**Product**
A small two-wheeled line following robot, sold as a kit for beginners' contests.

**Who needs it**
Schools and robotics clubs. They build the robots, run them all term and do their own repairs.

**Course**
- Indoors and dry. A black line 20 mm wide on white panels.
- Right-angle corners. Steps of up to 1 mm where panels meet.
- Obstacles on the line, to be sensed anywhere from 100 to 500 mm ahead.

**Targets**
- At least 0.7 m/s on the straight, reached within 200 mm of the start.
- No more than 210 mm long, 200 mm wide and 70 mm high, ready to run.
- No more than 450 g with battery.
- At least 45 minutes of driving on one charge.

**Must fit**
- Controller: the 5 V Nano module that the lessons use, with two rows of 15 pins, 2.54 mm pitch, 15.24 mm apart.
- Supply: 11.1 V nominal lithium polymer. Clubs' chargers have a two-way JST RCY socket.

**Use and abuse**
- One switch stops the motors and the logic together.
- The battery comes out without tools.
- A wheel held still for 10 s, at any command a beginner's program can give, does no lasting damage.
- With the body held, a wheel's tread takes a 20 N upward push and a drive takes a 20 N pull by hand.
- Wheels, drives, controller and sensors can each be replaced by the club with hand tools.

**Volume and maker**
- 1,500 kits a year.
- The maker is a small educational kit house. It has no capacity for shaped tools for pieces more than 80 mm across.
- A few people pack the kits, so the final build must suit a novice with hand tools.

## Design

**What the course asks of the drive**

I size for the 450 g limit. Reaching 0.7 m/s in 200 mm takes 0.7²/(2 × 0.2) = 1.2 m/s², or 0.55 N at the floor. That is small. The harsher cases are a wheel jammed by hand and the 20 N push on a tread.

**Turning at a right-angle corner**

One motor with a steered nose wheel would need a linkage. At 35° of lock and a 134 mm wheelbase it turns on a radius of 134/tan 35° = 191 mm, which is useless at a square corner. I drive each wheel separately and steer by the difference in speed. The tread crowns are 150 mm apart, so the robot turns on the spot.

The nose rests on two ball casters, 134 mm ahead of the axle and 93.2 mm apart. A single central caster would run on the line and take the line sensors' place. Two casters stand beside the sensor strip and hold its height. The cost is four points of contact: on an uneven panel, one ball can lift.

**Seeing the line and the obstacle**

Eight reflective sensors at 9.1 mm pitch span 63.7 mm, so a 20 mm line always covers about two. They sit 139 mm ahead of the axle, where a small yaw error already shows as a sideways shift. The casters hold the nose 0.85° up, which puts the strip's underside 5.9 mm above the floor at the sensors.

For obstacles I buy an M18 infrared switch with a 30 to 800 mm range. Two ring nuts clamp it in a 2 mm clear acrylic bracket, cut and bent hot.

**Motor lying forward, gears across**

A 130-size brushed motor turns at 12,000 rpm on 6 V. With a 61 mm wheel, 0.7 m/s is 219 rpm, so the ratio must stay below 55.

If the motors lay along the axle they would fill the middle of the chassis, where the battery should go. I point them forward and turn the drive through a crown gear. Each gearbox is then 18.6 mm wide, with 84 mm between the two.

The steps are 9:29, 12:35, 17:30 and 12:35, together 48.4 to 1. The three spur steps each add up to 47 teeth, so at module 0.5 they share one centre distance of 11.75 mm. Two axes are enough: the output shaft and one steel pin. Leaving out the 17:30 step gives 27 to 1, and the motor would draw 1.8 times the current for the same wheel torque.

The wheel turns at 12,000/48.4 = 248 rpm, or 0.79 m/s. Its rated torque of 0.03 N·m gives 2 × 0.03/0.0305 = 2.0 N at the floor, against the 0.55 N needed.

**A jammed wheel**

At 11.1 V a stalled 5.45 Ω motor would draw 2.0 A and give about 0.15 N·m. Each motor therefore has a MOSFET bridge that chops at 1.28 A whatever the program does, and a resettable fuse that trips at 1.1 A. This holds the wheel to 0.08 × 1.28/1.1 = 0.093 N·m.

The last gear then sees 0.093/0.00875 = 10.6 N. If one tooth takes all of it at the tip, its root reaches about 70 MPa, near acetal's yield. On the floor the tyre slips first, at about 0.04 N·m.

**Moulded gearbox and wheels**

At 3,000 of each a year, small moulds suit the gears, case halves, hubs and casters, and all are under 80 mm. The case is ABS, split across the axle, with plain bores that run in grease. The output shaft, crown gear and second gear are acetal. The motor pinion and idler are nylon, so every mesh but the last pairs two plastics. The last runs acetal on acetal, at the lowest speed.

The hub is ABS and pushes onto the shaft's flats. A silicone tyre is stretched over it.

**A flat plate for everything else**

A moulded tray 187 mm long is beyond the maker's tools. I cut the chassis from 3 mm cast acrylic in one laser pass; it weighs about 60 g and insulates. A steel bracket, 1.52 mm thick with one bend, carries each gearbox. Under the 20 N push its foot sees 20 × 25 = 500 N·mm at the outer screw holes, or 74 MPa. The axle lies 20.4 mm behind the bracket's middle, which adds a twist of 20 × 20.4 = 408 N·mm, not yet in that stress.

**Battery under the board**

On top of the electronics, the pack would cover the controller and raise the weight. I stand the carrier board on four 20 mm posts and slide a 62 × 34 × 16 mm three-cell pack underneath. A PET guard keeps it off the soldered lead ends and stops it short of the ribbon. A hook-and-loop strap holds it down.

The motors take 2 × 0.5 A × 6/11.1 = 0.54 A from the pack and the electronics about 0.1 A. I allow 0.7 A, which gives 1.1 h from 800 mAh. The peak is 2 × 1.28 A plus the electronics, about 2.7 A, within the 3 A plug and the 3 A slide switch.

**Wires**

The ribbon rises from the line sensors through a window in the plate, runs back along the deck, and loops over the board's front edge into its header. The motor leads run beside the battery bay and round the board's rear edge into screw terminals. One gear motor serves both sides; the right one is turned over, so its leads are swapped.

**Building and repairing it**

Casters and line sensors go into the plate first, then brackets, gear motors, posts, battery strap and carrier board. The obstacle sensor, plugs and wheels follow, and the battery slides in last from the rear. Wheels pull off by hand and uncover the gear motors' screws. The controller unplugs. Drives disconnect at screw terminals; a new bare motor needs soldering, so the whole drive is the spare.

**Check against the brief**

- Size: met, 187 × 179 × 61 mm against 210 × 200 × 70 mm. The stretched tyres may add 1 mm of height.
- Mass: met by estimate, 375 to 390 g of the 450 g allowed.
- Speed and start: met by calculation, 0.79 m/s at 6 V for the 0.7 asked, with pack voltage in reserve for load, and 2.0 N for the 0.55 N start.
- Corners and line: to be tested. The robot can turn on the spot and the sensors span the line, but the steering remains to be tuned.
- Panel steps: to be tested. The lowest fixed point, the caster's mouth, clears the floor by 2.8 mm, but a 9 mm ball must climb the step, and the push needed is still to be worked out.
- Obstacles: to be tested. The sensor's stated range covers the distance, but it looks ahead 20 mm left of the centre line and about 34 mm up, so it can miss a narrow or low obstacle. The buyer must give the smallest size, and the bracket be moved sideways or made lower to suit.
- Running time: met by calculation, 1.1 h against 45 minutes.
- Controller and charger plug: met, with two 15-way sockets 15.24 mm apart and a JST RCY plug on the pack.
- Single switch and tool-free battery: met. The slide switch cuts bridges and logic; strap and plug open by hand.
- Jammed wheel: to be tested. In 10 s at 1.28 A the winding makes 89 J, about 30 K spread over the rotor and more in the copper at first. The last gear's teeth are the doubt: they need a wider face or a lower current limit before release.
- 20 N push: to be tested. The shaft (25 MPa) has margin, but the bracket's stress with twist, and the load on the gearbox's outboard bore, only 1.3 mm long, must be worked out first.
- 20 N pull on a drive: to be tested. The motor's soft strap comes close to its yield, so it must be made thicker or of a stronger plastic.
- Repairs: met, with the drive replaced as a unit. Both sensors unplug and unscrew.
- Volume and tools: met. Every moulded piece is under 80 mm.
- Novice build: to be tested. It takes screwdrivers, a hex key and small spanners, with drives and boards supplied soldered.

One more trade-off: with all bearing play pushed open, the gears keep an estimated contact ratio of only 1.1. Worn bores will be heard first.

design.py (build123d, millimetres) builds the pieces and their assembly, and ends with product, the parts list, where each made piece names the folder of its shop programs. Its other words: bodies: what moves as one, the first standing still; joins: how the copies of a body hold; joints: a tree, each at 0 in the pose drawn; couples: gears, screws, belts and cables; rolls: how it runs on the floor; cables: drawn only; order: each copy with the way it comes from, and how far; show: about six seconds of the product at work; along: threaded on before the wire is fixed; yearly: how many are made in a year; spec: the ratings, loads, sizes and flows of such a product; drives: what moves each axis. Part 1 of 2:

FILE: design.py
"""Two-wheel line follower. x runs forward, y to the left, z up; the origin is on the floor under the axle.

Places are given with the chassis level; on its casters it stands a little nose up.
"""
import math

from build123d import *


SIDES = (1, -1)  # left, right
ON = (Align.CENTER, Align.CENTER, Align.MIN)
UNDER = (Align.CENTER, Align.CENTER, Align.MAX)
DRAFT = 0.6
M3_HOLE, M2_HOLE = 3.4, 2.4

# Wheels
WHEEL_D, WHEEL_W, HUB_W, HUB_Y = 61, 25, 23.6, 65
AXLE_Z = WHEEL_D / 2
WHEEL_TURN = {1: -60, -1: 60}
RIM_R, RIM_CROWN_R, RIM_BORE_R, RIM_WAIST_R = 24.8, 25, 22.8, 22.5
TYRE_STRETCH = 0.55
TYRE_CROWN_Z, TYRE_INNER_R, TYRE_OUTER_R, TYRE_EDGE = 10, 30.3, 29.6, 1.6
TYRE_BULGE = 0.7  # each side wall stands proud of the rim
SPOKES, SPOKE_Z, SPOKE_TOP_Z, SPOKE_TIP_Z = 5, 17.2, 22.9, 20.8
WINDOW_APEX_R, WINDOW_ANGLE, WINDOW_ROUND, WINDOW_DRAFT = 9.2, 48, 4.5, 4
LEDGE_R, LEDGE_T = 20.3, 1.5
DISH_R, DISH_FLOOR_R, DISH_DEPTH, BUTTON_H = 8.7, 4, 3.8, 0.8
GUSSET_R, GUSSET_Z, GUSSET_HALF = 13, 9.5, (4.4, 2.2)
NAVE_D, NAVE_PRESS = 8.6, 0.02
NAVE_RIB, NAVE_RIB_R = 0.15, 0.4  # crush ribs on the flats of the socket
DIMPLE_R = 13

# Chassis plate
PLATE_Z, PLATE_T = 7, 3
DECK_Z = PLATE_Z + PLATE_T
PLATE_HALF, TAIL_X, NOSE_X = 58.5, -36.3, 140.5
TAIL_NOTCH, TAIL_HORN, TAIL_BULGE, TAIL_END_X = (TAIL_X, 30), (-42, 36.5), (-37.5, 50.5), -23
SHOULDER_X, SHOULDER_ROUND, WAIST_START, WAIST_END = 55, 7, (68, 47), (121.5, 43.5)
EAR = [(124.5, 48.5), (125.3, 54), (130.5, 58), (137.5, 55), (142.5, 46.5), (144.3, 36), (143.3, 29.5)]
NOSE_HALF = 26
TOOTH_PITCH, TOOTH_W, TOOTH_L = 10.3, 3.6, 4
ARC_SLOT, ARC_SLOT_W = [(54.5, 49.7), (68, 40.5), (125, 36.5)], 2.7
WINDOW_X, WINDOW_SIZE = 130.4, (8, 49.5)
TIE_SLOT, TIE_SLOT_SIZE = (86, 13.3), (14, 4.4)
TAIL_SLOT, TAIL_SLOT_SIZE = (-30, 22), (18, 3)
LOBE_SLOT, LOBE_SLOT_W = [(-36, 39.5), (-34, 46), (-30, 51.5)], 2.4
SPARE_HOLES = [(101.5, 7.5), (70.5, 7.5), (37, 19.5)]
TWIN_HOLE_Y = 25.5  # beside each rear post, far enough out to leave a web

# Ball casters
CASTER_AT = (134, 46.6)
CUP_D, CUP_WALL, CUP_TOP_Z, CUP_FLOOR_Z = 12.2, 0.85, 14.4, 6.4
CUP_HOLE, CUP_RIBS, CUP_CRUSH = CUP_D + 0.2, 3, 0.15  # crush ribs within the plate's thickness
BALL_D, BALL_PLAY, MOUTH_DROP = 9, 0.1, 1.6  # ball and seat
NOSE_UP = 0.85
BALL_Z = AXLE_Z - (AXLE_Z - BALL_D / 2 + CASTER_AT[0] * math.sin(math.radians(NOSE_UP))) / math.cos(math.radians(NOSE_UP))
COLLAR_D, COLLAR_T = 14, 1  # bears under the plate

# Gear motor, in its own frame: X toward the motor, Z outboard along the axle
DRIVE_Y = 51.3
CASE_REAR, CASE_FRONT, CASE_H, CASE_HALF, CASE_ROUND, CASE_WALL = -11.1, 25.8, 22.4, 9.3, 5, 1.2
CASE_ROOM = 8
CRADLE_END, CRADLE_HALF, CRADLE_PLAY = 37, 8.7, 0.1
LUG_X, LUG_L, LUG_W, LUG_TOP = 30, 3.6, 5, 11
MOUNT_X, MOUNT_PITCH, MOUNT_HOLE = 20.4, 17.5, 3.1
CASE_SCREW_AT, CASE_SCREW_D, CASE_SCREW_L, CASE_SCREW_SEAT = (22.6, 5), 1.7, 12, 7
PEG_AT, PEG_D, PEG_L = (-8.1, 8.2), 1.6, 2.5
SHAFT_D, SHAFT_FLATS, SHAFT_HALF, SHAFT_FLAT_Z, SHAFT_CORE, SHAFT_PLAY = 5.4, 3.7, 18.2, 9.9, 1.8, 0.2
PIN_X, PIN_D, PIN_L, PIN_BORE, PIN_SEAT, PIN_ENDS = 11.75, 2, 16, 2.1, 2.05, (-7.8, 8.4)
SLEEVE_D, SLEEVE_CUT_X = 7.85, 2

# Gear train, 48.4 to 1: teeth, profile shift, and the faces of each rim along Z
# With every bearing's play pushed open (0.28 between the axes, 0.15 at the crown) each mesh keeps a contact ratio of 1.1.
MODULE, PRESSURE_ANGLE, BACKLASH, END_PLAY = 0.5, math.radians(20), 0.07, 0.1
PINION_ADDENDUM, WHEEL_ADDENDUM, TOOTH_DEPTH = {9: 0.85, 12: 0.95, 17: 0.95}, 1.3, 2.5  # in modules
PINION, PINION_HUB, PINION_BORE = (9, 0.5, -8.7, -4.5), (4.2, 2), 1.98
CROWN_TEETH, CROWN_ROOT_Z, CROWN_BACK_Z = 29, -3.1, -4.3
CROWN_TIPS = [(7.1, -2.04), (7.4, -1.95), (7.8, -1.95), (8.3, -1.95)]  # (r, z); the inner end drops to clear the pinion's flank
CROWN_R = CROWN_TIPS[-1][0] + 0.1
CROWN_PINION = (12, 0.5, CROWN_ROOT_Z, 3.2)
IDLER_WHEEL, IDLER_PINION = (35, -0.5, -1.4, 0.9), (17, 0.5, 0.9, 5.2)
SECOND_WHEEL, SECOND_PINION = (30, -0.5, 3.3, 4.9), (12, 0.5, 4.9, 7.3)
OUTPUT_WHEEL = (35, -0.5, 5.3, 7.4)

# 130-size motor, along its own z from the front face
MOTOR_X, MOTOR_D, MOTOR_FLATS, CAN_L, MOTOR_L, CAN_WALL = 25.2, 20, 15, 20, 25, 0.5
MOTOR_END_X = MOTOR_X + MOTOR_L
NOSE_D, NOSE_L, TAIL_D, TAIL_L = 6, 1.6, 10, 2.2
SPINDLE_D, SPINDLE_FRONT, SPINDLE_REAR = 2, -9, 28.4
KNURL_D, KNURL_L, KNURL_TEETH = 2.2, 5, 10
TAG_Y, TAG_Z, TAG_OUT = 5.7, 22, 9.6
ARMATURE_D, ARMATURE_Z, ARMATURE_L, COMMUTATOR_D = 13, 5.5, 8.5, 3.6

# Motor strap
STRAP_T, STRAP_W, STRAP_EYE_W, STRAP_RING_D, STRAP_BEND = 1.1, 9, 11.4, 15.4, 3.4
STRAP_END_X, STRAP_EYE_X, STRAP_WINDOW, STRAP_CORNER = 27.6, 39, (6, 6.6), 1.5

# Motor bracket
BRACKET_T, BRACKET_BEND, BRACKET_HALF, BRACKET_FOOT, BRACKET_CORNER = 1.52, 1.5, 12.2, 23.6, 4
BRACKET_EDGE = [(12.2, 12.5), (6, 15), (6, 26), (12.2, 28.7), (12.2, 31.7), (7, 32), (2.5, 34)]
BRACKET_Y = DRIVE_Y + CASE_HALF
FOOT_HOLES = [(0, 19.2), (-8, 10.6), (8, 10.6)]

# Carrier board and what stands on it
POST_H, POST_AF, POST_X, POST_Y = 20, 4.7, (-13.4, 49.4), 20.5
BOARD_T, BOARD_X, BOARD_HALF, BOARD_ROUND, BOARD_HOLE = 1.6, (-19, 60.3), 24.5, (7, 13), 3.2
BOARD_Z = DECK_Z + POST_H
BOARD_TOP = BOARD_Z + BOARD_T
PITCH, PIN_SQUARE, PIN_SOCKET, LEAD_HOLE, LEAD_L = 2.54, 0.64, 0.62, 1, 2.8
HEADER_H, HEADER_PIN_H, LOW_HEADER_H, PLUG_L, SLEEVE_L = 2.5, 8.5, 1, 12, 9.5
TERMINAL_PITCH, TERMINAL_DEPTH, TERMINAL_H, TERMINAL_ENTRY_Z, TERMINAL_HOLE = 3.5, 7, 8.5, 2.6, 1.2
SIDE_TERMINALS = [(-3.3 + 11.3 * k, 16.7 * s, 90 - 90 * s) for s in SIDES for k in range(4)]
REAR_TERMINALS = [(-13, 12.8 * k, 90) for k in (1, 0, -1)]  # left motor, battery, right motor
AUX_HEADERS = [(38.4, 16.2 * s) for s in SIDES]
RIBBON_HEADER, SENSOR_HEADER = (55.5, -5), (55.5, 12.8)
DIP_AT, BUZZER_AT, BUTTON_AT = (47.4, -12.6), (47.6, -2.8), (47, 14.2)
DIP_ROWS, BUZZER_LEADS, BUTTON_LEADS = 7.62, 4, (6.5, 4.5)
SWITCH_AT, SWITCH_SIZE, SWITCH_PITCH = (-5.9, 0), (6.7, 12.7, 6.4), 4.7
SWITCH_BLADE, SWITCH_HOLE = (0.8, 1.3), 1.8  # the SS12D10's flat terminals
CAPACITORS, CAPACITOR_LEADS = [(37.6, 3 * s) for s in SIDES], 2
NANO_X, NANO_SIZE, NANO_T, NANO_ROWS, NANO_WAYS, SOCKET_H = 19.7, (43.2, 17.8), 1.2, 15.24, 15, 8.5
NANO_Z = BOARD_TOP + SOCKET_H + HEADER_H
NANO_TOP = NANO_Z + NANO_T
USB_X, CHIP_X, RESET_X, ICSP_X, RESONATOR_AT = 0.4, 14.3, 24.8, 38.6, (19.8, 3.6)

# Line array
ARRAY_X, ARRAY_HALF, ARRAY_T, ARRAY_GAP = (127.5, 141.8), 37.5, 1.2, 2
ARRAY_Z = PLATE_Z - ARRAY_GAP - ARRAY_T
ARRAY_SCREW, ARRAY_HOLE, ARRAY_HEADER_X, ARRAY_POWER_Y = (131, 34.4), 2.2, 131.7, -13.97
EYES, EYE_PITCH, EYE_X = 8, 9.1, 139

# Obstacle sensor, M18 x 1, along its own z from the rear
SENSOR_AT = (85.5, 19.6, 31.8)
BARREL_D, BARREL_PLAIN, BARREL_L, BARREL_BORE, LENS_L, GLAND_L, GLAND_UP = 18, 6, 45, 14, 3, 8, 1.5
LENS_PITCH, TUBE_Z, TUBE_L, DIODE_D = 6.6, 29, 12, 5
RING_D, RING_AF, RING_L = 23.8, 21.5, 8
STAND_X, STAND_T, STAND_BEND, STAND_W, STAND_FOOT, STAND_HOLE = 120, 2, 2, 26, 11, 18.4
STAND_SCREW_X, STAND_SCREW_PITCH = 115, 13.2

# Battery, in the bay under the carrier board
PACK_X, PACK_SIZE, PACK_ROUND = 6, (62, 34, 16), 2  # three 503450 pouch cells, their protection board and wrap
PACK_TOP = DECK_Z + PACK_SIZE[2]
BAND_W, BAND_T, BAND_SLOT_Y, BAND_SLOT = 10, 1, 18.2, (13, 3)  # battery strap
GUARD_T, GUARD_W, GUARD_LIP, GUARD_BEND = 0.5, 35, 10, 1  # insulating sheet under the lead ends
TAPE_AT, TAPE_SIZE = (12, 12), (40, 5, 1.5)
GUARD_X, GUARD_TOP = PACK_X + PACK_SIZE[0] / 2, BOARD_Z - TAPE_SIZE[2]
JST_X, JST_Y, JST_SIZE, JST_WALL, JST_DEPTH, JST_PITCH = -30, (-15, 3), (6.4, 12, 3.9), 0.6, 6, 2.5  # battery plug pair
JST_Z = DECK_Z + JST_SIZE[2] / 2

# Wires
RIBBON_D, RIBBON_Y, LEAD_D, MOTOR_LEAD_D = 1.3, -1.5, 1.4, 1.2


def row(count, pitch):
    """Evenly spaced offsets about zero."""
    return [(k - (count - 1) / 2) * pitch for k in range(count)]


def both(x, y):
    """A point and its twin across the centre line."""
    return [(x, y * s) for s in SIDES]


def polar(r, angle):
    return r * math.cos(angle), r * math.sin(angle)


def lean(height):
    return height * math.tan(math.radians(DRAFT))


def flatted(d, across):
    """A circle with two flats, across x."""
    with BuildSketch() as sketch:
        Circle(d / 2)
        Rectangle(across, d + 1, mode=Mode.INTERSECT)
    return sketch.sketch


def turned(points):
    """A half section (r, z) to revolve about z."""
    with BuildSketch(Plane.XZ) as sketch:
        Polygon(*points, align=None)
    return sketch.sketch


# ---------------------------------------------------------------- chassis

POSTS = [p for x in POST_X for p in both(x, POST_Y)]
FOOT_SCREWS = [(MOUNT_X + x, s * (BRACKET_Y - y)) for s in SIDES for x, y in FOOT_HOLES]
STAND_SCREWS = [(STAND_SCREW_X, SENSOR_AT[1] + y) for y in row(2, STAND_SCREW_PITCH)]


def plate_outline():
    with BuildSketch() as sketch:
        with BuildLine():
            Line((TAIL_X, 0), TAIL_NOTCH)
            TangentArc(TAIL_NOTCH, TAIL_HORN, tangent=(0, 1))
            ThreePointArc(TAIL_HORN, TAIL_BULGE, (TAIL_END_X, PLATE_HALF))
            Line((TAIL_END_X, PLATE_HALF), (SHOULDER_X, PLATE_HALF))
            edge = Line((SHOULDER_X, PLATE_HALF), WAIST_START)
            for point in (WAIST_END, *EAR):
                edge = TangentArc(edge @ 1, point, tangent=edge % 1)
            Polyline(EAR[-1], (NOSE_X, NOSE_HALF), (NOSE_X, 0), (TAIL_X, 0))
        make_face()
        fillet(sketch.vertices().sort_by_distance((SHOULDER_X, PLATE_HALF))[0], SHOULDER_ROUND)
        # a thin slot follows the waist
        with BuildLine(mode=Mode.PRIVATE) as path:
            edge = Line(*ARC_SLOT[:2])
            TangentArc(*ARC_SLOT[1:], tangent=edge % 1)
        SlotArc(path.wire(), ARC_SLOT_W, mode=Mode.SUBTRACT)
        # and a short one the tail's lobe
        SlotArc(Edge.make_three_point_arc(*LOBE_SLOT), LOBE_SLOT_W, mode=Mode.SUBTRACT)
        mirror(about=Plane.XZ)
        # three teeth point the way ahead
        with Locations(*[(NOSE_X, y) for y in row(3, TOOTH_PITCH)]):
            Polygon((0, -TOOTH_W / 2), (TOOTH_L / 2, -TOOTH_W / 3), (TOOTH_L, 0), (TOOTH_L / 2, TOOTH_W / 3), (0, TOOTH_W / 2), align=None)
        with Locations((WINDOW_X, 0)):
            RectangleRounded(*WINDOW_SIZE, 2, mode=Mode.SUBTRACT)
        with Locations(*both(*TIE_SLOT)):
            SlotOverall(*TIE_SLOT_SIZE, mode=Mode.SUBTRACT)
        with Locations(*both(*TAIL_SLOT)):
            SlotOverall(*TAIL_SLOT_SIZE, rotation=90, mode=Mode.SUBTRACT)
        with Locations(*both(PACK_X, BAND_SLOT_Y)):
            SlotOverall(*BAND_SLOT, mode=Mode.SUBTRACT)
        with Locations(*POSTS, *FOOT_SCREWS, *both(POST_X[0], TWIN_HOLE_Y), *[p for at in STAND_SCREWS + SPARE_HOLES for p in both(*at)]):
            Circle(M3_HOLE / 2, mode=Mode.SUBTRACT)
        with Locations(*both(*ARRAY_SCREW)):
            Circle(M2_HOLE / 2, mode=Mode.SUBTRACT)
        with Locations(*both(*CASTER_AT)):
            Circle(CUP_HOLE / 2, mode=Mode.SUBTRACT)
    return sketch.sketch


def make_chassis_plate():
    with BuildPart() as plate:
        extrude(plate_outline(), PLATE_T, dir=(0, 0, 1))
    return plate.part


def bent_section(foot, height, thickness, radius):
    """An L: the foot runs to -u on v = 0, the upright's inner face is u = 0."""
    with BuildSketch() as sketch:
        Polygon((-foot, 0), (thickness, 0), (thickness, height), (0, height), (0, thickness), (-foot, thickness), align=None)
        fillet(sketch.vertices().sort_by_distance((thickness, 0))[0], radius + thickness)
        fillet(sketch.vertices().sort_by_distance((0, thickness))[0], radius)
    return sketch.sketch


def make_motor_bracket():
    height = BRACKET_EDGE[-1][1]
    with BuildPart() as bracket:
        extrude(Plane.YZ * bent_section(BRACKET_FOOT, height, BRACKET_T, BRACKET_BEND), BRACKET_HALF, both=True)
        # the upright is waisted to pass the motor strap and its lug
        with BuildSketch(Plane.XZ):
            Polygon((BRACKET_HALF, 0), *BRACKET_EDGE, *[(-x, z) for x, z in BRACKET_EDGE[::-1]], (-BRACKET_HALF, 0), align=None)
            with Locations(*[(0, AXLE_Z - DECK_Z + z) for z in row(2, MOUNT_PITCH)]):
                Circle(M3_HOLE / 2, mode=Mode.SUBTRACT)
        extrude(amount=BRACKET_FOOT, both=True, mode=Mode.INTERSECT)
        chamfer(bracket.edges().filter_by(Axis.Z).group_by(Axis.Y)[0], BRACKET_CORNER)
        with Locations(*[(x, -y) for x, y in FOOT_HOLES]):
            Hole(M3_HOLE / 2)
    return bracket.part


def make_sensor_bracket():
    eye = SENSOR_AT[2] - DECK_Z
    with BuildPart() as stand:
        extrude(Plane.XZ * bent_section(STAND_FOOT, eye + STAND_W / 2, STAND_T, STAND_BEND), STAND_W / 2, both=True)
        with BuildSketch(Plane.YZ):
            Rectangle(STAND_W, eye, align=(Align.CENTER, Align.MIN))
            with Locations((0, eye)):
                Circle(STAND_W / 2)
                Circle(STAND_HOLE / 2, mode=Mode.SUBTRACT)
        extrude(amount=STAND_FOOT, both=True, mode=Mode.INTERSECT)
        with Locations(*both(STAND_SCREW_X - STAND_X, STAND_SCREW_PITCH / 2)):
            Hole(M3_HOLE / 2)
    return stand.part


def make_caster_body():
    seat_r, seat_z = BALL_D / 2 + BALL_PLAY, BALL_Z - BALL_PLAY
    cup_r, rib_r, collar_z, mouth_z = CUP_D / 2, CUP_HOLE / 2 + CUP_CRUSH, PLATE_Z - COLLAR_T, BALL_Z - MOUTH_DROP
    rim_r = cup_r - lean(CUP_TOP_Z - PLATE_Z)
    with BuildPart() as body:
        # the cup passes freely up through the plate; the collar carries the load
        revolve(turned([
            (0, mouth_z), (seat_r + 0.45, mouth_z), (seat_r + 0.9, BALL_Z), (seat_r + 1, collar_z), (COLLAR_D / 2, collar_z), (COLLAR_D / 2, PLATE_Z),
            (cup_r, PLATE_Z), (rim_r, CUP_TOP_Z - 0.3), (rim_r - 0.3, CUP_TOP_Z),
            (rim_r - CUP_WALL, CUP_TOP_Z), (rim_r - CUP_WALL - lean(CUP_TOP_Z - CUP_FLOOR_Z), CUP_FLOOR_Z), (0, CUP_FLOOR_Z)]), Axis.Z)
        # sharp ribs with a lead-in grip the hole under a thumb's 20 N, whatever the sheet's thickness
        ridge = ((rib_r, PLATE_Z), (rib_r - 0.05, DECK_Z - 1), (cup_r - 0.1, DECK_Z))
        rib = Solid.make_loft([Wire.make_polygon([(r, 0, z), (r - 0.7, 0.4, z), (r - 0.7, -0.4, z)]) for r, z in ridge], ruled=True)
        with PolarLocations(0, CUP_RIBS):
            add(rib)
        with Locations((0, 0, seat_z + seat_r + 1.1)):
            Sphere(seat_r + 1.1, arc_size1=40, align=UNDER)
        # the mouth is narrower than the ball, which snaps in
        with Locations((0, 0, seat_z)):
            Sphere(seat_r, mode=Mode.SUBTRACT)
    return body.part


def make_caster_ball():
    with BuildPart() as ball:
        Sphere(BALL_D / 2)
    return ball.part


# ---------------------------------------------------------------- wheels

def shaft_r(z):
    """The output shaft is drafted toward both ends; it is 5.4 x 3.7 in the middle of its flats."""
    return SHAFT_D / 2 + lean((SHAFT_FLAT_Z + SHAFT_HALF) / 2 - (z if z > OUTPUT_WHEEL[2] else -z))


def shaft_end(less, root_flare, tip_chamfer):
    """The flatted end of the output shaft, or with a flared root the socket that takes it."""
    stations = ((SHAFT_FLAT_Z, root_flare), (SHAFT_FLAT_Z + 0.4, 0), (SHAFT_HALF - 0.3, 0), (SHAFT_HALF, -tip_chamfer))
    side = [(shaft_r(z) - less / 2 + more, z) for z, more in stations]
    flat = [(r - (SHAFT_D - SHAFT_FLATS) / 2, z) for r, z in side]
    with BuildPart(mode=Mode.PRIVATE) as end:
        revolve(turned([(0, SHAFT_FLAT_Z), *side, (0, SHAFT_HALF)]), Axis.Z)
        extrude(turned(flat + [(-x, z) for x, z in flat[::-1]]), SHAFT_D, both=True, mode=Mode.INTERSECT)
    return end.part


def spoke_window():
    with BuildSketch() as sketch:
        x, y = polar(WHEEL_W, math.radians(WINDOW_ANGLE))
        Polygon((WINDOW_APEX_R, 0), (WINDOW_APEX_R + x, -y), (WINDOW_APEX_R + x, y), align=None)
        fillet(sketch.vertices().sort_by(Axis.X)[0], WINDOW_ROUND)
    return sketch.sketch


def spoke_channel():
    with BuildSketch() as sketch:
        Polygon((DISH_R, -3.4), (LEDGE_R - 0.8, -1.3), (LEDGE_R - 0.8, 1.3), (DISH_R, 3.4), align=None)
    return sketch.sketch


def spoke_gusset():
    """The walls of a spoke deepen toward the rim and run out along it."""
    tip_r, (root, tip) = RIM_BORE_R + 0.5, GUSSET_HALF
    with BuildPart(mode=Mode.PRIVATE) as gusset:
        with BuildSketch(Plane.XY.offset(SPOKE_Z)):
            Polygon((GUSSET_R - 1, -root), (tip_r, -tip), (tip_r, tip), (GUSSET_R - 1, root), align=None)
            add(spoke_channel(), mode=Mode.SUBTRACT)
        extrude(amount=GUSSET_Z - SPOKE_Z, taper=2)
        revolve(turned([(GUSSET_R, SPOKE_Z), (tip_r, GUSSET_Z), (tip_r, SPOKE_Z)]), Axis.Z, mode=Mode.INTERSECT)
    return gusset.part


def rim_seat(less=0.0):
    """The rim's outside (r, z), which the tyre is stretched over."""
    return [(RIM_R - less, 0), (RIM_CROWN_R - less, HUB_W / 2), (RIM_R - less, HUB_W)]


def make_wheel_hub():
    floor_z = SPOKE_TOP_Z - DISH_DEPTH
    nave_z, socket_z = (DRIVE_Y + z - HUB_Y for z in (SHAFT_FLAT_Z, SHAFT_HALF))
    gusset = spoke_gusset()
    with BuildPart() as hub:
        # domed star with a dish in its middle, and a low button in the dish
        with BuildSketch(Plane.XZ):
            with BuildLine():
                Polyline((DISH_FLOOR_R, floor_z), (DISH_FLOOR_R - 0.2, floor_z + BUTTON_H), (0, floor_z + BUTTON_H), (0, SPOKE_Z), (RIM_BORE_R, SPOKE_Z), (RIM_BORE_R, SPOKE_TIP_Z))
                TangentArc((DISH_R, SPOKE_TOP_Z), (RIM_BORE_R, SPOKE_TIP_Z), tangent=(1, 0))
                SagittaArc((DISH_R, SPOKE_TOP_Z), (DISH_FLOOR_R, floor_z), 0.7)
            make_face()
        revolve(axis=Axis.Z)
        window = extrude(Plane.XY.offset(SPOKE_TOP_Z) * spoke_window(), SPOKE_TOP_Z - SPOKE_Z, dir=(0, 0, -1), taper=WINDOW_DRAFT, mode=Mode.PRIVATE)
        with PolarLocations(0, SPOKES, 180 / SPOKES):
            add(window, mode=Mode.SUBTRACT)
        # each spoke is a channel, open to the inside
        with BuildSketch(Plane.XY.offset(SPOKE_Z)):
            with PolarLocations(0, SPOKES):
                add(spoke_channel())
        extrude(amount=SPOKE_TIP_Z - SPOKE_Z, taper=3, mode=Mode.SUBTRACT)
        revolve(turned([(DISH_FLOOR_R + 1.6, SPOKE_Z), (DISH_R + 0.7, SPOKE_Z), (DISH_R + 0.5, SPOKE_TIP_Z + 0.3), (DISH_FLOOR_R + 1.7, floor_z - 1.2)]), Axis.Z, mode=Mode.SUBTRACT)
        with PolarLocations(DIMPLE_R, SPOKES), Locations((0, 0, SPOKE_TOP_Z + 0.4)):
            Sphere(0.9, mode=Mode.SUBTRACT)
        # rim, with the ledge that the spokes stand on
        with BuildSketch(Plane.XZ) as rim:
            Polygon((RIM_BORE_R, 0), *rim_seat(), (RIM_BORE_R + 0.9, HUB_W), (RIM_BORE_R + 0.7, HUB_W - 0.5), (RIM_BORE_R - 0.1, HUB_W - 0.5),
                    (RIM_WAIST_R, SPOKE_Z + LEDGE_T), (LEDGE_R + 0.1, SPOKE_Z + LEDGE_T), (LEDGE_R, SPOKE_Z), (RIM_WAIST_R, SPOKE_Z), align=None)
            fillet(rim.vertices().group_by(Axis.Y)[0], 0.7)
            fillet(rim.vertices().group_by(Axis.Y)[-1].sort_by(Axis.X)[-1], 0.5)
        revolve(axis=Axis.Z)
        with PolarLocations(0, SPOKES):
            add(gusset)
        # nave, pushed onto the 5.4 x 3.7 flats of the gear motor's shaft
        with Locations((0, 0, nave_z)):
            Cone(NAVE_D / 2, NAVE_D / 2 + lean(SPOKE_Z - nave_z), SPOKE_Z - nave_z, align=ON)
        add(Pos(0, 0, DRIVE_Y - HUB_Y) * shaft_end(NAVE_PRESS, 0.4, 0), mode=Mode.SUBTRACT)
        with Locations(*[(x, 0, nave_z + 1) for x in row(2, SHAFT_FLATS + 2 * (NAVE_RIB_R - NAVE_RIB))]):
            Cone(NAVE_RIB_R, NAVE_RIB_R + 0.04, socket_z - nave_z - 1, align=ON)
        with Locations((0, 0, socket_z)):
            Cone(1.65, 1.5, floor_z + BUTTON_H - socket_z - 1.8, align=ON, mode=Mode.SUBTRACT)
    return hub.part


def make_tyre():
    seat, crown = rim_seat(TYRE_STRETCH), (WHEEL_D / 2, TYRE_CROWN_Z)
    inner, outer = (TYRE_INNER_R, -TYRE_BULGE), (TYRE_OUTER_R, WHEEL_W - TYRE_BULGE)
    with BuildPart() as tyre:
        with BuildSketch(Plane.XZ) as section:
            with BuildLine():
                Polyline(inner, *seat, outer)
                TangentArc(crown, outer, tangent=(0, 1))
                TangentArc(crown, inner, tangent=(0, -1))
            make_face()
            fillet(section.vertices().sort_by(Axis.Y)[-1], TYRE_EDGE)
            fillet(section.vertices().sort_by(Axis.Y)[0], 0.5)
        revolve(axis=Axis.Z)
    return tyre.part


# ---------------------------------------------------------------- gear motor

def half_tooth(teeth, shift, r):
    """Half the angle that an involute tooth spans at radius r."""
    pitch_r = MODULE * teeth / 2
    pressure = math.acos(min(pitch_r * math.cos(PRESSURE_ANGLE) / r, 1))
    thickness = MODULE * (math.pi / 2 + 2 * shift * math.tan(PRESSURE_ANGLE)) - BACKLASH / 2
    return thickness / (2 * pitch_r) + math.tan(PRESSURE_ANGLE) - PRESSURE_ANGLE - math.tan(pressure) + pressure


def spur_rim(teeth, shift, low, high):
    """A toothed rim from low to high, with a tooth on +x. The wheels' teeth are long, to stay in mesh when the bearings' play opens."""
    pitch_r = MODULE * teeth / 2
    tip_r = pitch_r + MODULE * (shift + PINION_ADDENDUM.get(teeth, WHEEL_ADDENDUM))
    root_r = tip_r - MODULE * TOOTH_DEPTH
    foot_r = max(root_r, pitch_r * math.cos(PRESSURE_ANGLE))
    flank = [(r, half_tooth(teeth, shift, r)) for r in (foot_r, (foot_r + tip_r) / 2, tip_r)]
    edges, step, foot = [], 2 * math.pi / teeth, flank[0][1]
    for k in range(teeth):
        rising, falling = ([polar(r, k * step + way * half) for r, half in flank] for way in (-1, 1))
        edges += [Edge.make_three_point_arc(*rising), Edge.make_three_point_arc(rising[2], polar(tip_r, k * step), falling[2]), Edge.make_three_point_arc(*falling[::-1])]
        gap = [polar(root_r, k * step + a) for a in (foot, step / 2, step - foot)]
        edges.append(Edge.make_three_point_arc(*gap))
        if foot_r > root_r:
            edges += [Edge.make_line(falling[0], gap[0]), Edge.make_line(gap[2], polar(foot_r, (k + 1) * step - foot))]
    return Solid.extrude(Face(Wire(edges)).moved(Location((0, 0, low))), (0, 0, high - low))


def crown_tooth_section(r, tip_z):
    """A face gear's tooth at radius r: the rack that rolls with the motor pinion there."""
    teeth, shift = PINION[:2]
    rolling_r = r * teeth / CROWN_TEETH
    slope = math.tan(math.acos(MODULE * teeth / 2 * math.cos(PRESSURE_ANGLE) / rolling_r))
    half = math.pi * r / CROWN_TEETH - rolling_r * half_tooth(teeth, shift, rolling_r) - BACKLASH / 2
    tip, root = (half + (-z - rolling_r) * slope for z in (tip_z, CROWN_ROOT_Z))
    return Wire.make_polygon([(r, -root, CROWN_ROOT_Z), (r, root, CROWN_ROOT_Z), (r, tip, tip_z), (r, -tip, tip_z)])


def make_motor_pinion():
    with BuildPart() as pinion:
        add(spur_rim(*PINION))
        with Locations((0, 0, PINION[3])):
            Cylinder(PINION_HUB[0] / 2, PINION_HUB[1], align=ON)
        Hole(PINION_BORE / 2)
        chamfer(pinion.faces().sort_by(Axis.Z)[-1].inner_wires()[0].edges(), 0.3)
    return pinion.part


def make_crown_gear():
    with BuildPart() as gear:
        with Locations((0, 0, CROWN_BACK_Z)):
            Cylinder(CROWN_R, CROWN_ROOT_Z - CROWN_BACK_Z, align=ON)
        tooth = Solid.make_loft([crown_tooth_section(*tip) for tip in CROWN_TIPS], ruled=True)
        with PolarLocations(0, CROWN_TEETH):
            add(tooth)
        add(spur_rim(*CROWN_PINION))
        Hole(PIN_BORE / 2)
        chamfer(gear.faces().sort_by(Axis.Z)[0].inner_wires()[0].edges(), 0.3)
    return gear.part


def make_idler_gear():
    with BuildPart() as gear:
        add(spur_rim(*IDLER_WHEEL))
        add(spur_rim(*IDLER_PINION))
        # the bore follows the shaft's draft, so that the play is the same all along
        post(IDLER_PINION[3], IDLER_WHEEL[2], [(0, 0)], 2 * shaft_r(IDLER_PINION[3]) + SHAFT_PLAY, Mode.SUBTRACT)
        chamfer(gear.faces().sort_by(Axis.Z)[-1].inner_wires()[0].edges(), 0.3)
    return gear.part


def make_second_gear():
    with BuildPart() as gear:
        add(spur_rim(*SECOND_WHEEL))
        add(spur_rim(*SECOND_PINION))
        Hole(PIN_BORE / 2)
        chamfer(gear.faces().sort_by(Axis.Z)[0].inner_wires()[0].edges(), 0.3)
    return gear.part


def make_output_shaft():
    with BuildPart() as shaft:
        revolve(turned([(0, -SHAFT_FLAT_Z), *[(shaft_r(z), z) for z in (-SHAFT_FLAT_Z, *OUTPUT_WHEEL[2:], SHAFT_FLAT_Z)], (0, SHAFT_FLAT_Z)]), Axis.Z)
        end = shaft_end(0, 0, 0.3)
        add([end, Rot(180, 0, 0) * end])
        add(spur_rim(*OUTPUT_WHEEL))
        with Locations((0, 0, OUTPUT_WHEEL[3])):
            Cylinder(3.7, CASE_ROOM - END_PLAY - OUTPUT_WHEEL[3], align=ON)
        # cored from both ends
        revolve(turned([(0, -SHAFT_HALF), (SHAFT_CORE / 2, -SHAFT_HALF), (SHAFT_CORE / 2 - lean(SHAFT_HALF), 0), (SHAFT_CORE / 2, SHAFT_HALF), (0, SHAFT_HALF)]), Axis.Z, mode=Mode.SUBTRACT)
    return shaft.part


def case_plan(inset, front):
    with BuildSketch() as plan:
        with Locations((CASE_REAR + inset, 0)):
            Rectangle(front - CASE_REAR - inset, CASE_H - 2 * inset, align=(Align.MIN, Align.CENTER))
        fillet(plan.vertices().group_by(Axis.X)[0], CASE_ROUND - inset)
    return plan.sketch


def post(part_z, top_z, at, d, mode=Mode.ADD):
    """Drafted round bosses or holes, d across at part_z and narrower at top_z."""
    for x, y in at:
        add(Solid.make_cone(d / 2, d / 2 - lean(abs(top_z - part_z)), abs(top_z - part_z), Plane((x, y, part_z), z_dir=(0, 0, top_z - part_z))), mode=mode)


def motor_prism(d, across, front, end):
    """Half of a flatted prism along the motor, from front to end on the joint face; both its ends are drafted."""
    with BuildPart(mode=Mode.PRIVATE) as prism:
        extrude(Plane.ZY * flatted(d, across), 2 * MOTOR_END_X, both=True)
        with BuildSketch(Plane.XZ):
            Polygon((front, 0), (end, 0), (end - lean(CASE_HALF), CASE_HALF), (front + lean(CASE_HALF), CASE_HALF), align=None)
        extrude(amount=CASE_H, both=True, mode=Mode.INTERSECT)
    return prism.part


def motor_seat():
    return motor_prism(MOTOR_D + CRADLE_PLAY, MOTOR_FLATS + CRADLE_PLAY, MOTOR_X - lean(MOTOR_FLATS / 2), MOTOR_END_X)


def case_shell():
    """What both halves of the gearbox share; the joint face is z = 0 and the outside lies above it."""
    with BuildPart() as shell:
        extrude(case_plan(0, CASE_FRONT), CASE_HALF, taper=DRAFT)
        fillet(shell.edges().group_by(Axis.Z)[-1], 0.5)
        # motor cradle
        add(motor_prism(CASE_H - 0.3, 2 * CRADLE_HALF, MOTOR_X, CRADLE_END))
        # the strap rides up the lug's ramp and drops behind it
        with BuildSketch(Plane.XZ):
            Polygon((LUG_X, CRADLE_HALF), (LUG_X + LUG_L, CRADLE_HALF), (LUG_X + LUG_L / 2, LUG_TOP), (LUG_X, LUG_TOP), align=None)
        extrude(amount=LUG_W / 2, both=True)
        room = extrude(case_plan(CASE_WALL, MOTOR_X - NOSE_L), CASE_ROOM, taper=DRAFT, mode=Mode.PRIVATE).solid()
        add(room.fillet(0.4, room.edges().group_by(Axis.Z)[-1]), mode=Mode.SUBTRACT)
        # columns for the mounting screws, the case screws and the pegs
        post(CASE_ROOM, 0, both(MOUNT_X, MOUNT_PITCH / 2 - 0.3), 5.1)
        post(CASE_ROOM, 0, both(*CASE_SCREW_AT), 4.2)
        post(CASE_ROOM, 0, both(*PEG_AT), 3.7)
        post(CASE_ROOM, CASE_SCREW_SEAT - 1, both(*CASE_SCREW_AT), 5)
        with Locations(*both(CASE_SCREW_AT[0], MOUNT_PITCH / 2 - 0.6)):
            Box(2.3, 4.2, CASE_ROOM, align=ON)
        add(motor_seat(), mode=Mode.SUBTRACT)
        with Locations(Plane.YZ.offset(MOTOR_X)):
            Cylinder(NOSE_D / 2 + 0.02, 2 * NOSE_L + 4, mode=Mode.SUBTRACT)
        # two M3 holes 17.5 apart: the standard face of this kind of gear motor
        post(CASE_HALF, 0, both(MOUNT_X, MOUNT_PITCH / 2), MOUNT_HOLE + 2 * lean(CASE_HALF), Mode.SUBTRACT)
    return shell.part


def make_outer_case():
    boss_z = SECOND_PINION[3] + END_PLAY
    with BuildPart() as case:
        add(case_shell())
        post(0, CASE_HALF, [(0, 0)], 2 * shaft_r(0) + SHAFT_PLAY, Mode.SUBTRACT)
        post(CASE_ROOM, boss_z, [(PIN_X, 0)], 4.2)
        with Locations((PIN_X, 0, PIN_ENDS[1])):
            Cylinder(PIN_SEAT / 2, 2, align=UNDER, mode=Mode.SUBTRACT)
        post(CASE_HALF, CASE_SCREW_SEAT, both(*CASE_SCREW_AT), 3.6, Mode.SUBTRACT)
        post(CASE_SCREW_SEAT, 0, both(*CASE_SCREW_AT), CASE_SCREW_D + 0.5, Mode.SUBTRACT)
        # pegs, on columns that are cored from outside
        post(0, -PEG_L, both(*PEG_AT), PEG_D)
        post(CASE_HALF, CASE_WALL, both(*PEG_AT), PEG_D + 0.2, Mode.SUBTRACT)
    return case.part


def make_inner_case():
    with BuildPart() as case:
        add(case_shell())
        # sleeve for the output shaft, cut back to pass the crown gear
        post(CASE_ROOM, END_PLAY - IDLER_WHEEL[2], [(0, 0)], SLEEVE_D)
        post(0, CASE_HALF, [(0, 0)], 2 * shaft_r(0) + SHAFT_PLAY, Mode.SUBTRACT)
        with BuildSketch():
            with Locations((SLEEVE_CUT_X, 0)):
                Rectangle(SLEEVE_D / 2, SLEEVE_D, align=(Align.MIN, Align.CENTER))
        extrude(amount=0.3 - CROWN_BACK_Z, taper=DRAFT, mode=Mode.SUBTRACT)
        # pillar that the gear pin stands in; the teeth press the crown gear onto it, and its mesh is set from there
        post(CASE_ROOM, -CROWN_BACK_Z, [(PIN_X, 0)], 4.2)
        with Locations((PIN_X, 0, -PIN_ENDS[0])):
            Cylinder(PIN_SEAT / 2, 5, align=UNDER, mode=Mode.SUBTRACT)
        with Locations((PIN_X, 0, -CROWN_BACK_Z)):
            Cone(PIN_D / 2 + 0.3, PIN_D / 2 - 0.1, 0.7, align=ON, mode=Mode.SUBTRACT)
        post(0, CASE_ROOM - 1, both(*CASE_SCREW_AT), 0.8 * CASE_SCREW_D, Mode.SUBTRACT)
        post(0, CASE_ROOM - 0.2, both(*PEG_AT), PEG_D + 0.1, Mode.SUBTRACT)
        # sunken label field, and the marks of the ejector pins
        with BuildSketch(Plane.XY.offset(CASE_HALF)):
            with Locations((MOUNT_X - 1.3, 0)):
                RectangleRounded(4.4, 10, 0.8)
            with Locations(*both(CASE_FRONT - 2, 8.8), *both(*PEG_AT)):
                Circle(0.9)
        extrude(amount=-0.25, mode=Mode.SUBTRACT)
    return case.part


def strap_section():
    """A U that closes in from the cradle onto the end cap; the origin is on the cap's face."""
    hug, eye_z, end_z = MOTOR_FLATS / 2 + 0.3, STRAP_EYE_X - MOTOR_END_X, STRAP_END_X - MOTOR_END_X
    with BuildSketch(Plane.XZ) as band:
        Polygon((0, 0), (hug, 0), (CRADLE_HALF, eye_z), (CRADLE_HALF + lean(10), end_z), (CRADLE_HALF + STRAP_T + lean(15), end_z),
                (CRADLE_HALF + STRAP_T, eye_z), (hug + STRAP_T - 0.1, STRAP_T), (0, STRAP_T), align=None)
        fillet(band.vertices().sort_by_distance((hug, 0))[0], STRAP_BEND - STRAP_T)
        fillet(band.vertices().sort_by_distance((hug + STRAP_T, STRAP_T))[0], STRAP_BEND)
        mirror(about=Plane.YZ)
    return band.sketch


def strap_window():
    with BuildSketch(Plane.YZ) as window:
        with Locations((0, LUG_X - MOTOR_END_X)):
            RectangleRounded(*STRAP_WINDOW, 0.4, align=(Align.CENTER, Align.MIN))
    return window.sketch


def make_motor_strap():
    eye_z, end_z = STRAP_EYE_X - MOTOR_END_X, STRAP_END_X - MOTOR_END_X
    with BuildPart() as strap:
        extrude(strap_section(), STRAP_RING_D, both=True)
        with BuildSketch(Plane.YZ) as side:
            edge = [(STRAP_EYE_W / 2, end_z), (STRAP_EYE_W / 2 - lean(10), eye_z - 1), (STRAP_W / 2 + lean(10), eye_z + 1), (STRAP_W / 2, STRAP_T)]
            Polygon(*edge, *[(-y, z) for y, z in edge[::-1]], align=None)
            fillet(side.vertices().group_by(Axis.Y)[0], STRAP_CORNER)
        side_view = extrude(amount=STRAP_RING_D, both=True, mode=Mode.PRIVATE)
        ring = Cylinder(STRAP_RING_D / 2, 2 * STRAP_BEND, mode=Mode.PRIVATE)
        add(side_view + ring, mode=Mode.INTERSECT)
        extrude(strap_window(), STRAP_RING_D, both=True, mode=Mode.SUBTRACT)
        Hole(TAIL_D / 2 + 0.15)
    return strap.part


def make_motor_can():
    with BuildPart() as can:
        extrude(flatted(MOTOR_D, MOTOR_FLATS), CAN_L)
        fillet(can.edges().group_by(Axis.Z)[0], 0.7)
        Cylinder(NOSE_D / 2, NOSE_L, align=UNDER)
        extrude(Plane.XY.offset(CAN_WALL) * flatted(MOTOR_D - 2 * CAN_WALL, MOTOR_FLATS - 2 * CAN_WALL), CAN_L, mode=Mode.SUBTRACT)
        Hole(SPINDLE_D / 2 + 0.03)
        # slits beside the two tabs that hold the end cap
        with Locations(*[(x, 0, CAN_L) for x in row(2, 3.4)]):
            Box(1, MOTOR_D, 1.8, align=UNDER, mode=Mode.SUBTRACT)
        with Locations(*[(0, s * (MOTOR_D / 2 - 0.7), CAN_L) for s in SIDES]):
            Box(2.4, 1.2, CAN_WALL, align=ON)
    return can.part


def make_motor_magnet():
    with BuildPart() as magnet:
        with BuildSketch(Plane.XY.offset(ARMATURE_Z - 2.5)):
            Circle(MOTOR_D / 2 - CAN_WALL)
            Circle(ARMATURE_D / 2 + 0.4, mode=Mode.SUBTRACT)
            Rectangle(MOTOR_FLATS - 3, MOTOR_D, align=(Align.CENTER, Align.MIN), mode=Mode.INTERSECT)
        extrude(amount=ARMATURE_L + 5)
    return magnet.part


def brush_section():
    """A leaf that lies on the commutator and comes out of the cap as a solder tag."""
    r = COMMUTATOR_D / 2 + 0.05
    with BuildSketch(Plane.XY.offset(TAG_Z - 0.9)) as leaf:
        Polygon((-2, r), (1.5, r), (4.2, TAG_Y - 0.2), (TAG_OUT, TAG_Y - 0.2), (TAG_OUT, TAG_Y + 0.2), (4, TAG_Y + 0.2), (1.3, r + 0.3), (-2, r + 0.3), align=None)
    return leaf.sketch


def make_motor_brush():
    with BuildPart() as brush:
        extrude(brush_section(), 1.8)
        with Locations((TAG_OUT - 0.8, TAG_Y, TAG_Z)):
            Sphere(1.05)
    return brush.part


def make_motor_end_cap():
    with BuildPart() as cap:
        extrude(Plane.XY.offset(CAN_L) * flatted(MOTOR_D, MOTOR_FLATS), MOTOR_L - CAN_L)
        fillet(cap.edges().group_by(Axis.Z)[-1], 2.1)
        with BuildSketch(Plane.XY.offset(MOTOR_L)):
            Circle(TAIL_D / 2)
            with Locations((-TAIL_D / 2, 0)):
                Rectangle(2.6, TAIL_D, mode=Mode.SUBTRACT)
        extrude(amount=TAIL_L)
        with Locations((2.6, 0, MOTOR_L + TAIL_L)):
            Box(1, 5, 2, mode=Mode.SUBTRACT)
        with Locations(*[(0, s * MOTOR_D / 2, CAN_L) for s in SIDES]):
            Box(4.4, 2.6, MOTOR_L - CAN_L, align=ON, mode=Mode.SUBTRACT)
        extrude(Plane.XY.offset(CAN_L) * flatted(MOTOR_D - 5, MOTOR_FLATS - 2.4), MOTOR_L - CAN_L - 1.2, mode=Mode.SUBTRACT)
        with Locations(*[(MOTOR_FLATS / 2, y, TAG_Z) for y in row(2, 2 * TAG_Y)]):
            Box(7, 0.4, 1.8, mode=Mode.SUBTRACT)
        Hole(SPINDLE_D / 2 + 0.03)
    return cap.part


def make_motor_rotor():
    with BuildPart() as rotor:
        with BuildSketch(Plane.XY.offset(ARMATURE_Z)):
            Circle(ARMATURE_D / 2)
            Circle(ARMATURE_D / 2 - 1, mode=Mode.SUBTRACT)
            with PolarLocations(ARMATURE_D / 2, 3, 60):
                Rectangle(3, 1.6, mode=Mode.SUBTRACT)
            with PolarLocations(ARMATURE_D / 4, 3):
                Rectangle(ARMATURE_D / 2 - 1, 1.8)
            Circle(2)
        extrude(amount=ARMATURE_L)
        spindle_r, collar_r = SPINDLE_D / 2, COMMUTATOR_D / 2
        revolve(turned([(0, SPINDLE_FRONT), (spindle_r, SPINDLE_FRONT), (spindle_r, CAN_WALL + END_PLAY), (collar_r, CAN_WALL + END_PLAY),
                        (collar_r, MOTOR_L - 1.2 - END_PLAY), (spindle_r, MOTOR_L - 1.2 - END_PLAY), (spindle_r, SPINDLE_REAR), (0, SPINDLE_REAR)]), Axis.Z)
        # the knurl bites into the pinion
        with BuildSketch(Plane.XY.offset(SPINDLE_FRONT + 0.5)):
            with PolarLocations(spindle_r - 0.05, KNURL_TEETH):
                RegularPolygon(KNURL_D / 2 - spindle_r + 0.05, 4)
        extrude(amount=KNURL_L)
    return rotor.part


def make_motor_coil():
    with BuildPart() as coil:
        with BuildSketch(Plane.YZ.offset(2.1)):
            with Locations((0, ARMATURE_Z + ARMATURE_L / 2)):
                RectangleRounded(5, ARMATURE_L + 4, 2)
                Rectangle(1.8, ARMATURE_L, mode=Mode.SUBTRACT)
        extrude(amount=2.6)
    return coil.part


# ---------------------------------------------------------------- boards and what is soldered to them

def placed(at, offsets, turn=0):
    """Offsets (x, y) of a part that stands at `at`, turned about z."""
    c, s = math.cos(math.radians(turn)), math.sin(math.radians(turn))
    return [(at[0] + x * c - y * s, at[1] + x * s + y * c) for x, y in offsets]


def across(at, ways, pitch=PITCH):
    return [(at[0], at[1] + y) for y in row(ways, pitch)]


def terminal_ways(block, ways):
    return placed(block[:2], [(x, 0) for x in row(ways, TERMINAL_PITCH)], block[2])


NANO_PINS = [(NANO_X - s * x, s * NANO_ROWS / 2) for s in SIDES for x in row(NANO_WAYS, PITCH)]
ICSP_PINS = [p for x in row(2, PITCH) for p in across((ICSP_X + x, 0), 3)]
AUX_PINS = [across(at, 4) for at in AUX_HEADERS]
RIBBON_PINS, SENSOR_PINS = across(RIBBON_HEADER, 10), across(SENSOR_HEADER, 3)
ARRAY_PINS = across((ARRAY_HEADER_X, ARRAY_POWER_Y), 2) + across((ARRAY_HEADER_X, 0), EYES)
DIP_LEGS = [p for x in row(2, DIP_ROWS) for p in across((x, 0), 3)]
BUTTON_LEGS = [p for x in row(2, BUTTON_LEADS[0]) for p in across((x, 0), 2, BUTTON_LEADS[1])]
BUZZER_LEGS = across((0, 0), 2, BUZZER_LEADS)
SWITCH_LEGS = across((0, 0), 3, SWITCH_PITCH)
CAPACITOR_LEGS = [(x, 0) for x in row(2, CAPACITOR_LEADS)]


def carrier_outline():
    with BuildSketch() as outline:
        with Locations((BOARD_X[0], 0)):
            Rectangle(BOARD_X[1] - BOARD_X[0], 2 * BOARD_HALF, align=(Align.MIN, Align.CENTER))
        for end, radius in zip((0, -1), BOARD_ROUND):
            fillet(outline.vertices().group_by(Axis.X)[end], radius)
    return outline.sketch


def make_carrier_board():
    with BuildPart() as board:
        extrude(carrier_outline(), BOARD_T)
        with Locations(*POSTS):
            Hole(BOARD_HOLE / 2)
        with Locations(*[p for blocks, ways in ((SIDE_TERMINALS, 3), (REAR_TERMINALS, 2)) for b in blocks for p in terminal_ways(b, ways)]):
            Hole(TERMINAL_HOLE / 2)
        with Locations(*placed(SWITCH_AT, SWITCH_LEGS)):
            Hole(SWITCH_HOLE / 2)
        with Locations(*NANO_PINS, *AUX_PINS[0], *AUX_PINS[1], *RIBBON_PINS, *SENSOR_PINS, *placed(DIP_AT, DIP_LEGS), *placed(BUTTON_AT, BUTTON_LEGS),
                       *placed(BUZZER_AT, BUZZER_LEGS), *[p for at in CAPACITORS for p in placed(at, CAPACITOR_LEGS)]):
            Hole(LEAD_HOLE / 2)
    return board.part

def array_outline():
    with BuildSketch() as outline:
        with Locations((sum(ARRAY_X) / 2, 0)):
            RectangleRounded(ARRAY_X[1] - ARRAY_X[0], 2 * ARRAY_HALF, 1)
    return outline.sketch


def make_line_array():
    with BuildPart() as board:
        extrude(array_outline(), ARRAY_T)
        with Locations(*both(*ARRAY_SCREW)):
            Hole(ARRAY_HOLE / 2)
        with Locations(*ARRAY_PINS):
            Hole(LEAD_HOLE / 2)
    return board.part


def legs(at):
    with Locations(*at):
        Cylinder(0.35, LEAD_L, align=UNDER)


def terminal_block(ways):
    """Screw terminal at 3.5 pitch; the wires go in from +y."""
    half, length = TERMINAL_DEPTH / 2, ways * TERMINAL_PITCH + 0.5
    with BuildPart() as block:
        with BuildSketch(Plane.YZ):
            Polygon((-half, 0), (half, 0), (half, 5.2), (2.4, TERMINAL_H), (-2.1, TERMINAL_H), (-half, 4.2), align=None)
        extrude(amount=length / 2, both=True)
        # grooves by which the blocks link up
        with Locations(*[(x, 1.8, TERMINAL_H) for x in row(2, length)]):
            Box(0.8, 0.5, 3.5, align=UNDER, mode=Mode.SUBTRACT)
        with Locations(*[(x, 0) for x in row(ways, TERMINAL_PITCH)]):
            Hole(0.45)
            with Locations((0, 0, 1)):
                Cylinder(1.35, TERMINAL_H, align=ON, mode=Mode.SUBTRACT)
            with Locations((0, -1.4, 0.7)):
                Box(2.5, TERMINAL_DEPTH, 3.7, align=(Align.CENTER, Align.MIN, Align.MIN), mode=Mode.SUBTRACT)
            with Locations((0, half, 0)):
                Box(2.5, 2, 1, align=ON, mode=Mode.SUBTRACT)
    return block.part


def make_side_terminal():
    return terminal_block(3)


def make_rear_terminal():
    return terminal_block(2)


def make_terminal_clamp():
    with BuildPart() as clamp:
        with Locations((0, 0, 0.7)):
            Cylinder(1.2, TERMINAL_H - 2, align=ON)
            Cylinder(0.45, LEAD_L + 0.7, align=UNDER)
            with Locations((0, 0.4, 0)):
                Box(2.5, 3.6, 3.7, align=ON)
        with Locations((0, 0, TERMINAL_H - 1.3)):
            Box(0.5, 3, 1.2, mode=Mode.SUBTRACT)
        with Locations((0, 1.2, TERMINAL_ENTRY_Z)):
            Box(1.8, 3.6, 1.8, mode=Mode.SUBTRACT)
    return clamp.part


def header_body(at, height=HEADER_H):
    with BuildPart() as body:
        with BuildSketch() as cells:
            with Locations(*at):
                Polygon(*[(sx * x, sy * y) for sx, sy in ((1, 1), (-1, 1), (-1, -1), (1, -1)) for x, y in [(PITCH / 2, 0.9), (0.9, PITCH / 2)][::sx * sy]], align=None)
                Rectangle(PIN_SOCKET, PIN_SOCKET, mode=Mode.SUBTRACT)
        extrude(cells.sketch, height)
    return body.part


def make_header(ways, height=HEADER_H):
    return header_body(across((0, 0), ways), height)


def make_programming_header():
    return header_body([(x - ICSP_X, y) for x, y in ICSP_PINS])


def make_header_pin(tail=LEAD_L):
    with BuildPart() as pin:
        with Locations((0, 0, -tail)):
            Box(PIN_SQUARE, PIN_SQUARE, HEADER_PIN_H + tail, align=ON)
        chamfer(pin.edges().group_by(Axis.Z)[-1], 0.2)
    return pin.part


def make_jumper_plug():
    """Single crimp housing for a 0.64 square pin at 2.54 pitch."""
    with BuildPart() as plug:
        Box(2.5, 2.5, PLUG_L, align=ON)
        Box(PIN_SOCKET, PIN_SOCKET, 8, align=ON, mode=Mode.SUBTRACT)
        with Locations((0, 0, PLUG_L)):
            Box(1.7, 1.7, 2, align=UNDER, mode=Mode.SUBTRACT)
        with Locations((1.25, 0, 5.5)):
            Box(0.8, 1.3, 2, mode=Mode.SUBTRACT)
    return plug.part


def make_sleeved_contact():
    with BuildPart() as sleeve:
        revolve(turned([(0, 0), (1.25, 0), (1.25, SLEEVE_L / 2), (1.05, SLEEVE_L / 2 + 1.5), (1.05, SLEEVE_L), (0, SLEEVE_L)]), Axis.Z)
        Box(PIN_SOCKET, PIN_SOCKET, 6.5, align=ON, mode=Mode.SUBTRACT)
    return sleeve.part


def make_socket_strip():
    ways = [(x, 0) for x in row(NANO_WAYS, PITCH)]
    with BuildPart() as strip:
        with Locations((-PITCH / 2, 0)):
            Box((NANO_WAYS + 1) * PITCH, 2.5, SOCKET_H, align=ON)
        with Locations(*[(x, y, SOCKET_H) for x, y in ways]):
            Box(PIN_SOCKET, PIN_SOCKET, 6.5, align=UNDER, mode=Mode.SUBTRACT)
        legs(ways)
    return strip.part


def make_controller_board():
    """Nano module: two rows of 15 pins at 2.54 pitch, 15.24 apart."""
    with BuildPart() as board:
        Box(*NANO_SIZE, NANO_T, align=ON)
        with GridLocations((NANO_WAYS + 1) * PITCH, NANO_ROWS, 2, 2):
            Hole(0.85)
        with Locations(*[(x - NANO_X, y) for x, y in NANO_PINS + ICSP_PINS]):
            Box(PIN_SQUARE, PIN_SQUARE, 2 * NANO_T, mode=Mode.SUBTRACT)
    return board.part


def make_controller_pin():
    with BuildPart() as pin:
        Box(PIN_SQUARE, PIN_SQUARE, NANO_T + HEADER_PIN_H, align=UNDER)
        Cone(0.9, 0.35, 1.3, align=ON)
    return pin.part


def make_controller_chip():
    with BuildPart() as chip:
        Box(7, 7, 1.1, align=ON)
        chamfer(chip.edges().group_by(Axis.Z)[-1], 0.2)
        with PolarLocations(4, 4), GridLocations(1, 0.8, 1, 8):
            Box(1.1, 0.35, 0.5, align=ON)
    return chip.part


def make_usb_socket():
    """Mini-B receptacle, mouth to -x."""
    with BuildPart() as usb:
        Box(8.6, 7.6, 3.9, align=ON)
        with Locations((-1.2, 0, 2)):
            Box(7, 6.9, 3.1, mode=Mode.SUBTRACT)
        with Locations((-0.5, 0, 2.4)):
            Box(6, 5, 1)
        with Locations(*[(-1, y, 3.9) for y in row(2, 4.2)]):
            Box(4.6, 0.7, 1, mode=Mode.SUBTRACT)
        # the latch's window, and the gap at the folded rear wall
        with Locations((0, 0, 3.9)):
            Box(2.6, 1.8, 1, mode=Mode.SUBTRACT)
        with Locations((3.7, 0, 3.9)):
            Box(0.5, 6, 1, mode=Mode.SUBTRACT)
        with Locations(*[(5.2, y, 0) for y in row(5, 0.8)]):
            Box(2, 0.4, 0.4, align=ON)
        with GridLocations(5.4, 8.4, 2, 2):
            Box(1.8, 1.2, 0.4, align=ON)
    return usb.part


def make_reset_button():
    with BuildPart() as button:
        Box(3.6, 6, 1.7, align=ON)
        Box(1.4, 3, 2.5, align=ON)
        Box(0.7, 8.4, 0.3, align=ON)
    return button.part


def make_controller_lamp():
    with BuildPart() as lamp:
        Box(2, 1.1, 0.6, align=ON)
    return lamp.part


def make_controller_resonator():
    with BuildPart() as resonator:
        Box(1.3, 3.2, 0.4, align=ON)
        Box(1, 2.8, 0.9, align=ON)
    return resonator.part


def make_mode_switch():
    with BuildPart() as dip:
        Box(9.6, 9.2, 5.4, align=ON)
        with Locations(*[(0, y, 5.4) for y in row(3, PITCH)]):
            Box(4.2, 1.5, 2, mode=Mode.SUBTRACT)
        legs(DIP_LEGS)
    return dip.part


def make_mode_slider():
    with BuildPart() as slider:
        Box(4.2, 1.5, 0.5, align=ON)
        with Locations((0.6, 0, 0)):
            Box(1.4, 1.5, 2, align=ON)
    return slider.part


def make_buzzer():
    with BuildPart() as buzzer:
        Cylinder(4.7, 5.5, align=ON)
        fillet(buzzer.edges().sort_by(Axis.Z)[-1], 0.4)
        with Locations((0, 0, 5.5)):
            Hole(1, 1.5)
        legs(BUZZER_LEGS)
    return buzzer.part


def make_start_button():
    with BuildPart() as button:
        Box(6, 6, 3.4, align=ON)
        Cylinder(1.75, 4.6, align=ON)
        with GridLocations(4.3, 4.3, 2, 2):
            Cylinder(0.5, 3.9, align=ON)
        with Locations(*BUTTON_LEGS):
            Cylinder(0.35, 1.5, align=ON)
        legs(BUTTON_LEGS)
    return button.part


def make_start_button_cover():
    with BuildPart() as cover:
        Box(6, 6, 0.25, align=ON)
        Hole(1.75)
        with GridLocations(4.3, 4.3, 2, 2):
            Hole(0.5)
    return cover.part


def make_power_switch():
    """SS12D10 slide switch with the 3 mm knob, set to on."""
    with BuildPart() as switch:
        Box(*SWITCH_SIZE, align=ON)
        with Locations((0, -1.1, SWITCH_SIZE[2])):
            Box(3.9, 3.9, 3, align=ON)
        with Locations(*SWITCH_LEGS):
            Box(*SWITCH_BLADE, LEAD_L, align=UNDER)
    return switch.part


def make_capacitor():
    with BuildPart() as can:
        revolve(turned([(0, 0), (2.5, 0), (2.5, 0.8), (2.2, 1.3), (2.5, 1.8), (2.5, 6.7), (2.2, 7), (0, 7)]), Axis.Z)
        legs(CAPACITOR_LEGS)
    return can.part


# ---------------------------------------------------------------- obstacle sensor and battery

def make_sensor_barrel():
    r, open_threads = BARREL_D / 2, int(STAND_X - RING_L - SENSOR_AT[0] - BARREL_PLAIN)
    crests = [(r - 0.12 * (1 + math.cos(k * math.pi / 3)), BARREL_PLAIN + k / 6) for k in range(6 * open_threads - 2)]
    with BuildPart() as barrel:
        revolve(turned([(BARREL_BORE / 2, 1), (r - 0.5, 1), (r - 0.5, BARREL_PLAIN - 0.3), *crests, (r, BARREL_L), (BARREL_BORE / 2, BARREL_L)]), Axis.Z)
    return barrel.part


def make_sensor_tail():
    with BuildPart() as tail:
        Cylinder(BARREL_D / 2 - 0.5, 1, align=ON)
        Cylinder(BARREL_BORE / 2, 4, align=ON)
        with Locations((0, GLAND_UP, 0)):
            Cone(2.7, 4, GLAND_L, align=UNDER)
        with Locations((0, GLAND_UP, -GLAND_L)):
            Cylinder(1.8, 3, align=ON, mode=Mode.SUBTRACT)
        # range screw
        with Locations((0, -5.3, 0)):
            Cylinder(1.4, 0.8, align=UNDER)
    return tail.part


def make_sensor_lens():
    r, face_z = BARREL_D / 2 - 0.8, BARREL_L + LENS_L - 1.6
    with BuildPart() as lens:
        revolve(turned([(0, BARREL_L - 4), (BARREL_BORE / 2, BARREL_L - 4), (BARREL_BORE / 2, BARREL_L), (r, BARREL_L), (r, BARREL_L + LENS_L),
                        (r - 1, BARREL_L + LENS_L), (r - 1.3, face_z), (0, face_z)]), Axis.Z)
        # emitter and receiver, side by side
        with Locations(*[(x, 0, face_z) for x in row(2, LENS_PITCH)]):
            Cylinder(3.2, 0.6, align=ON)
            with Locations((0, 0, 0.6)):
                Sphere(5.5, arc_size1=58, align=ON)
    return lens.part
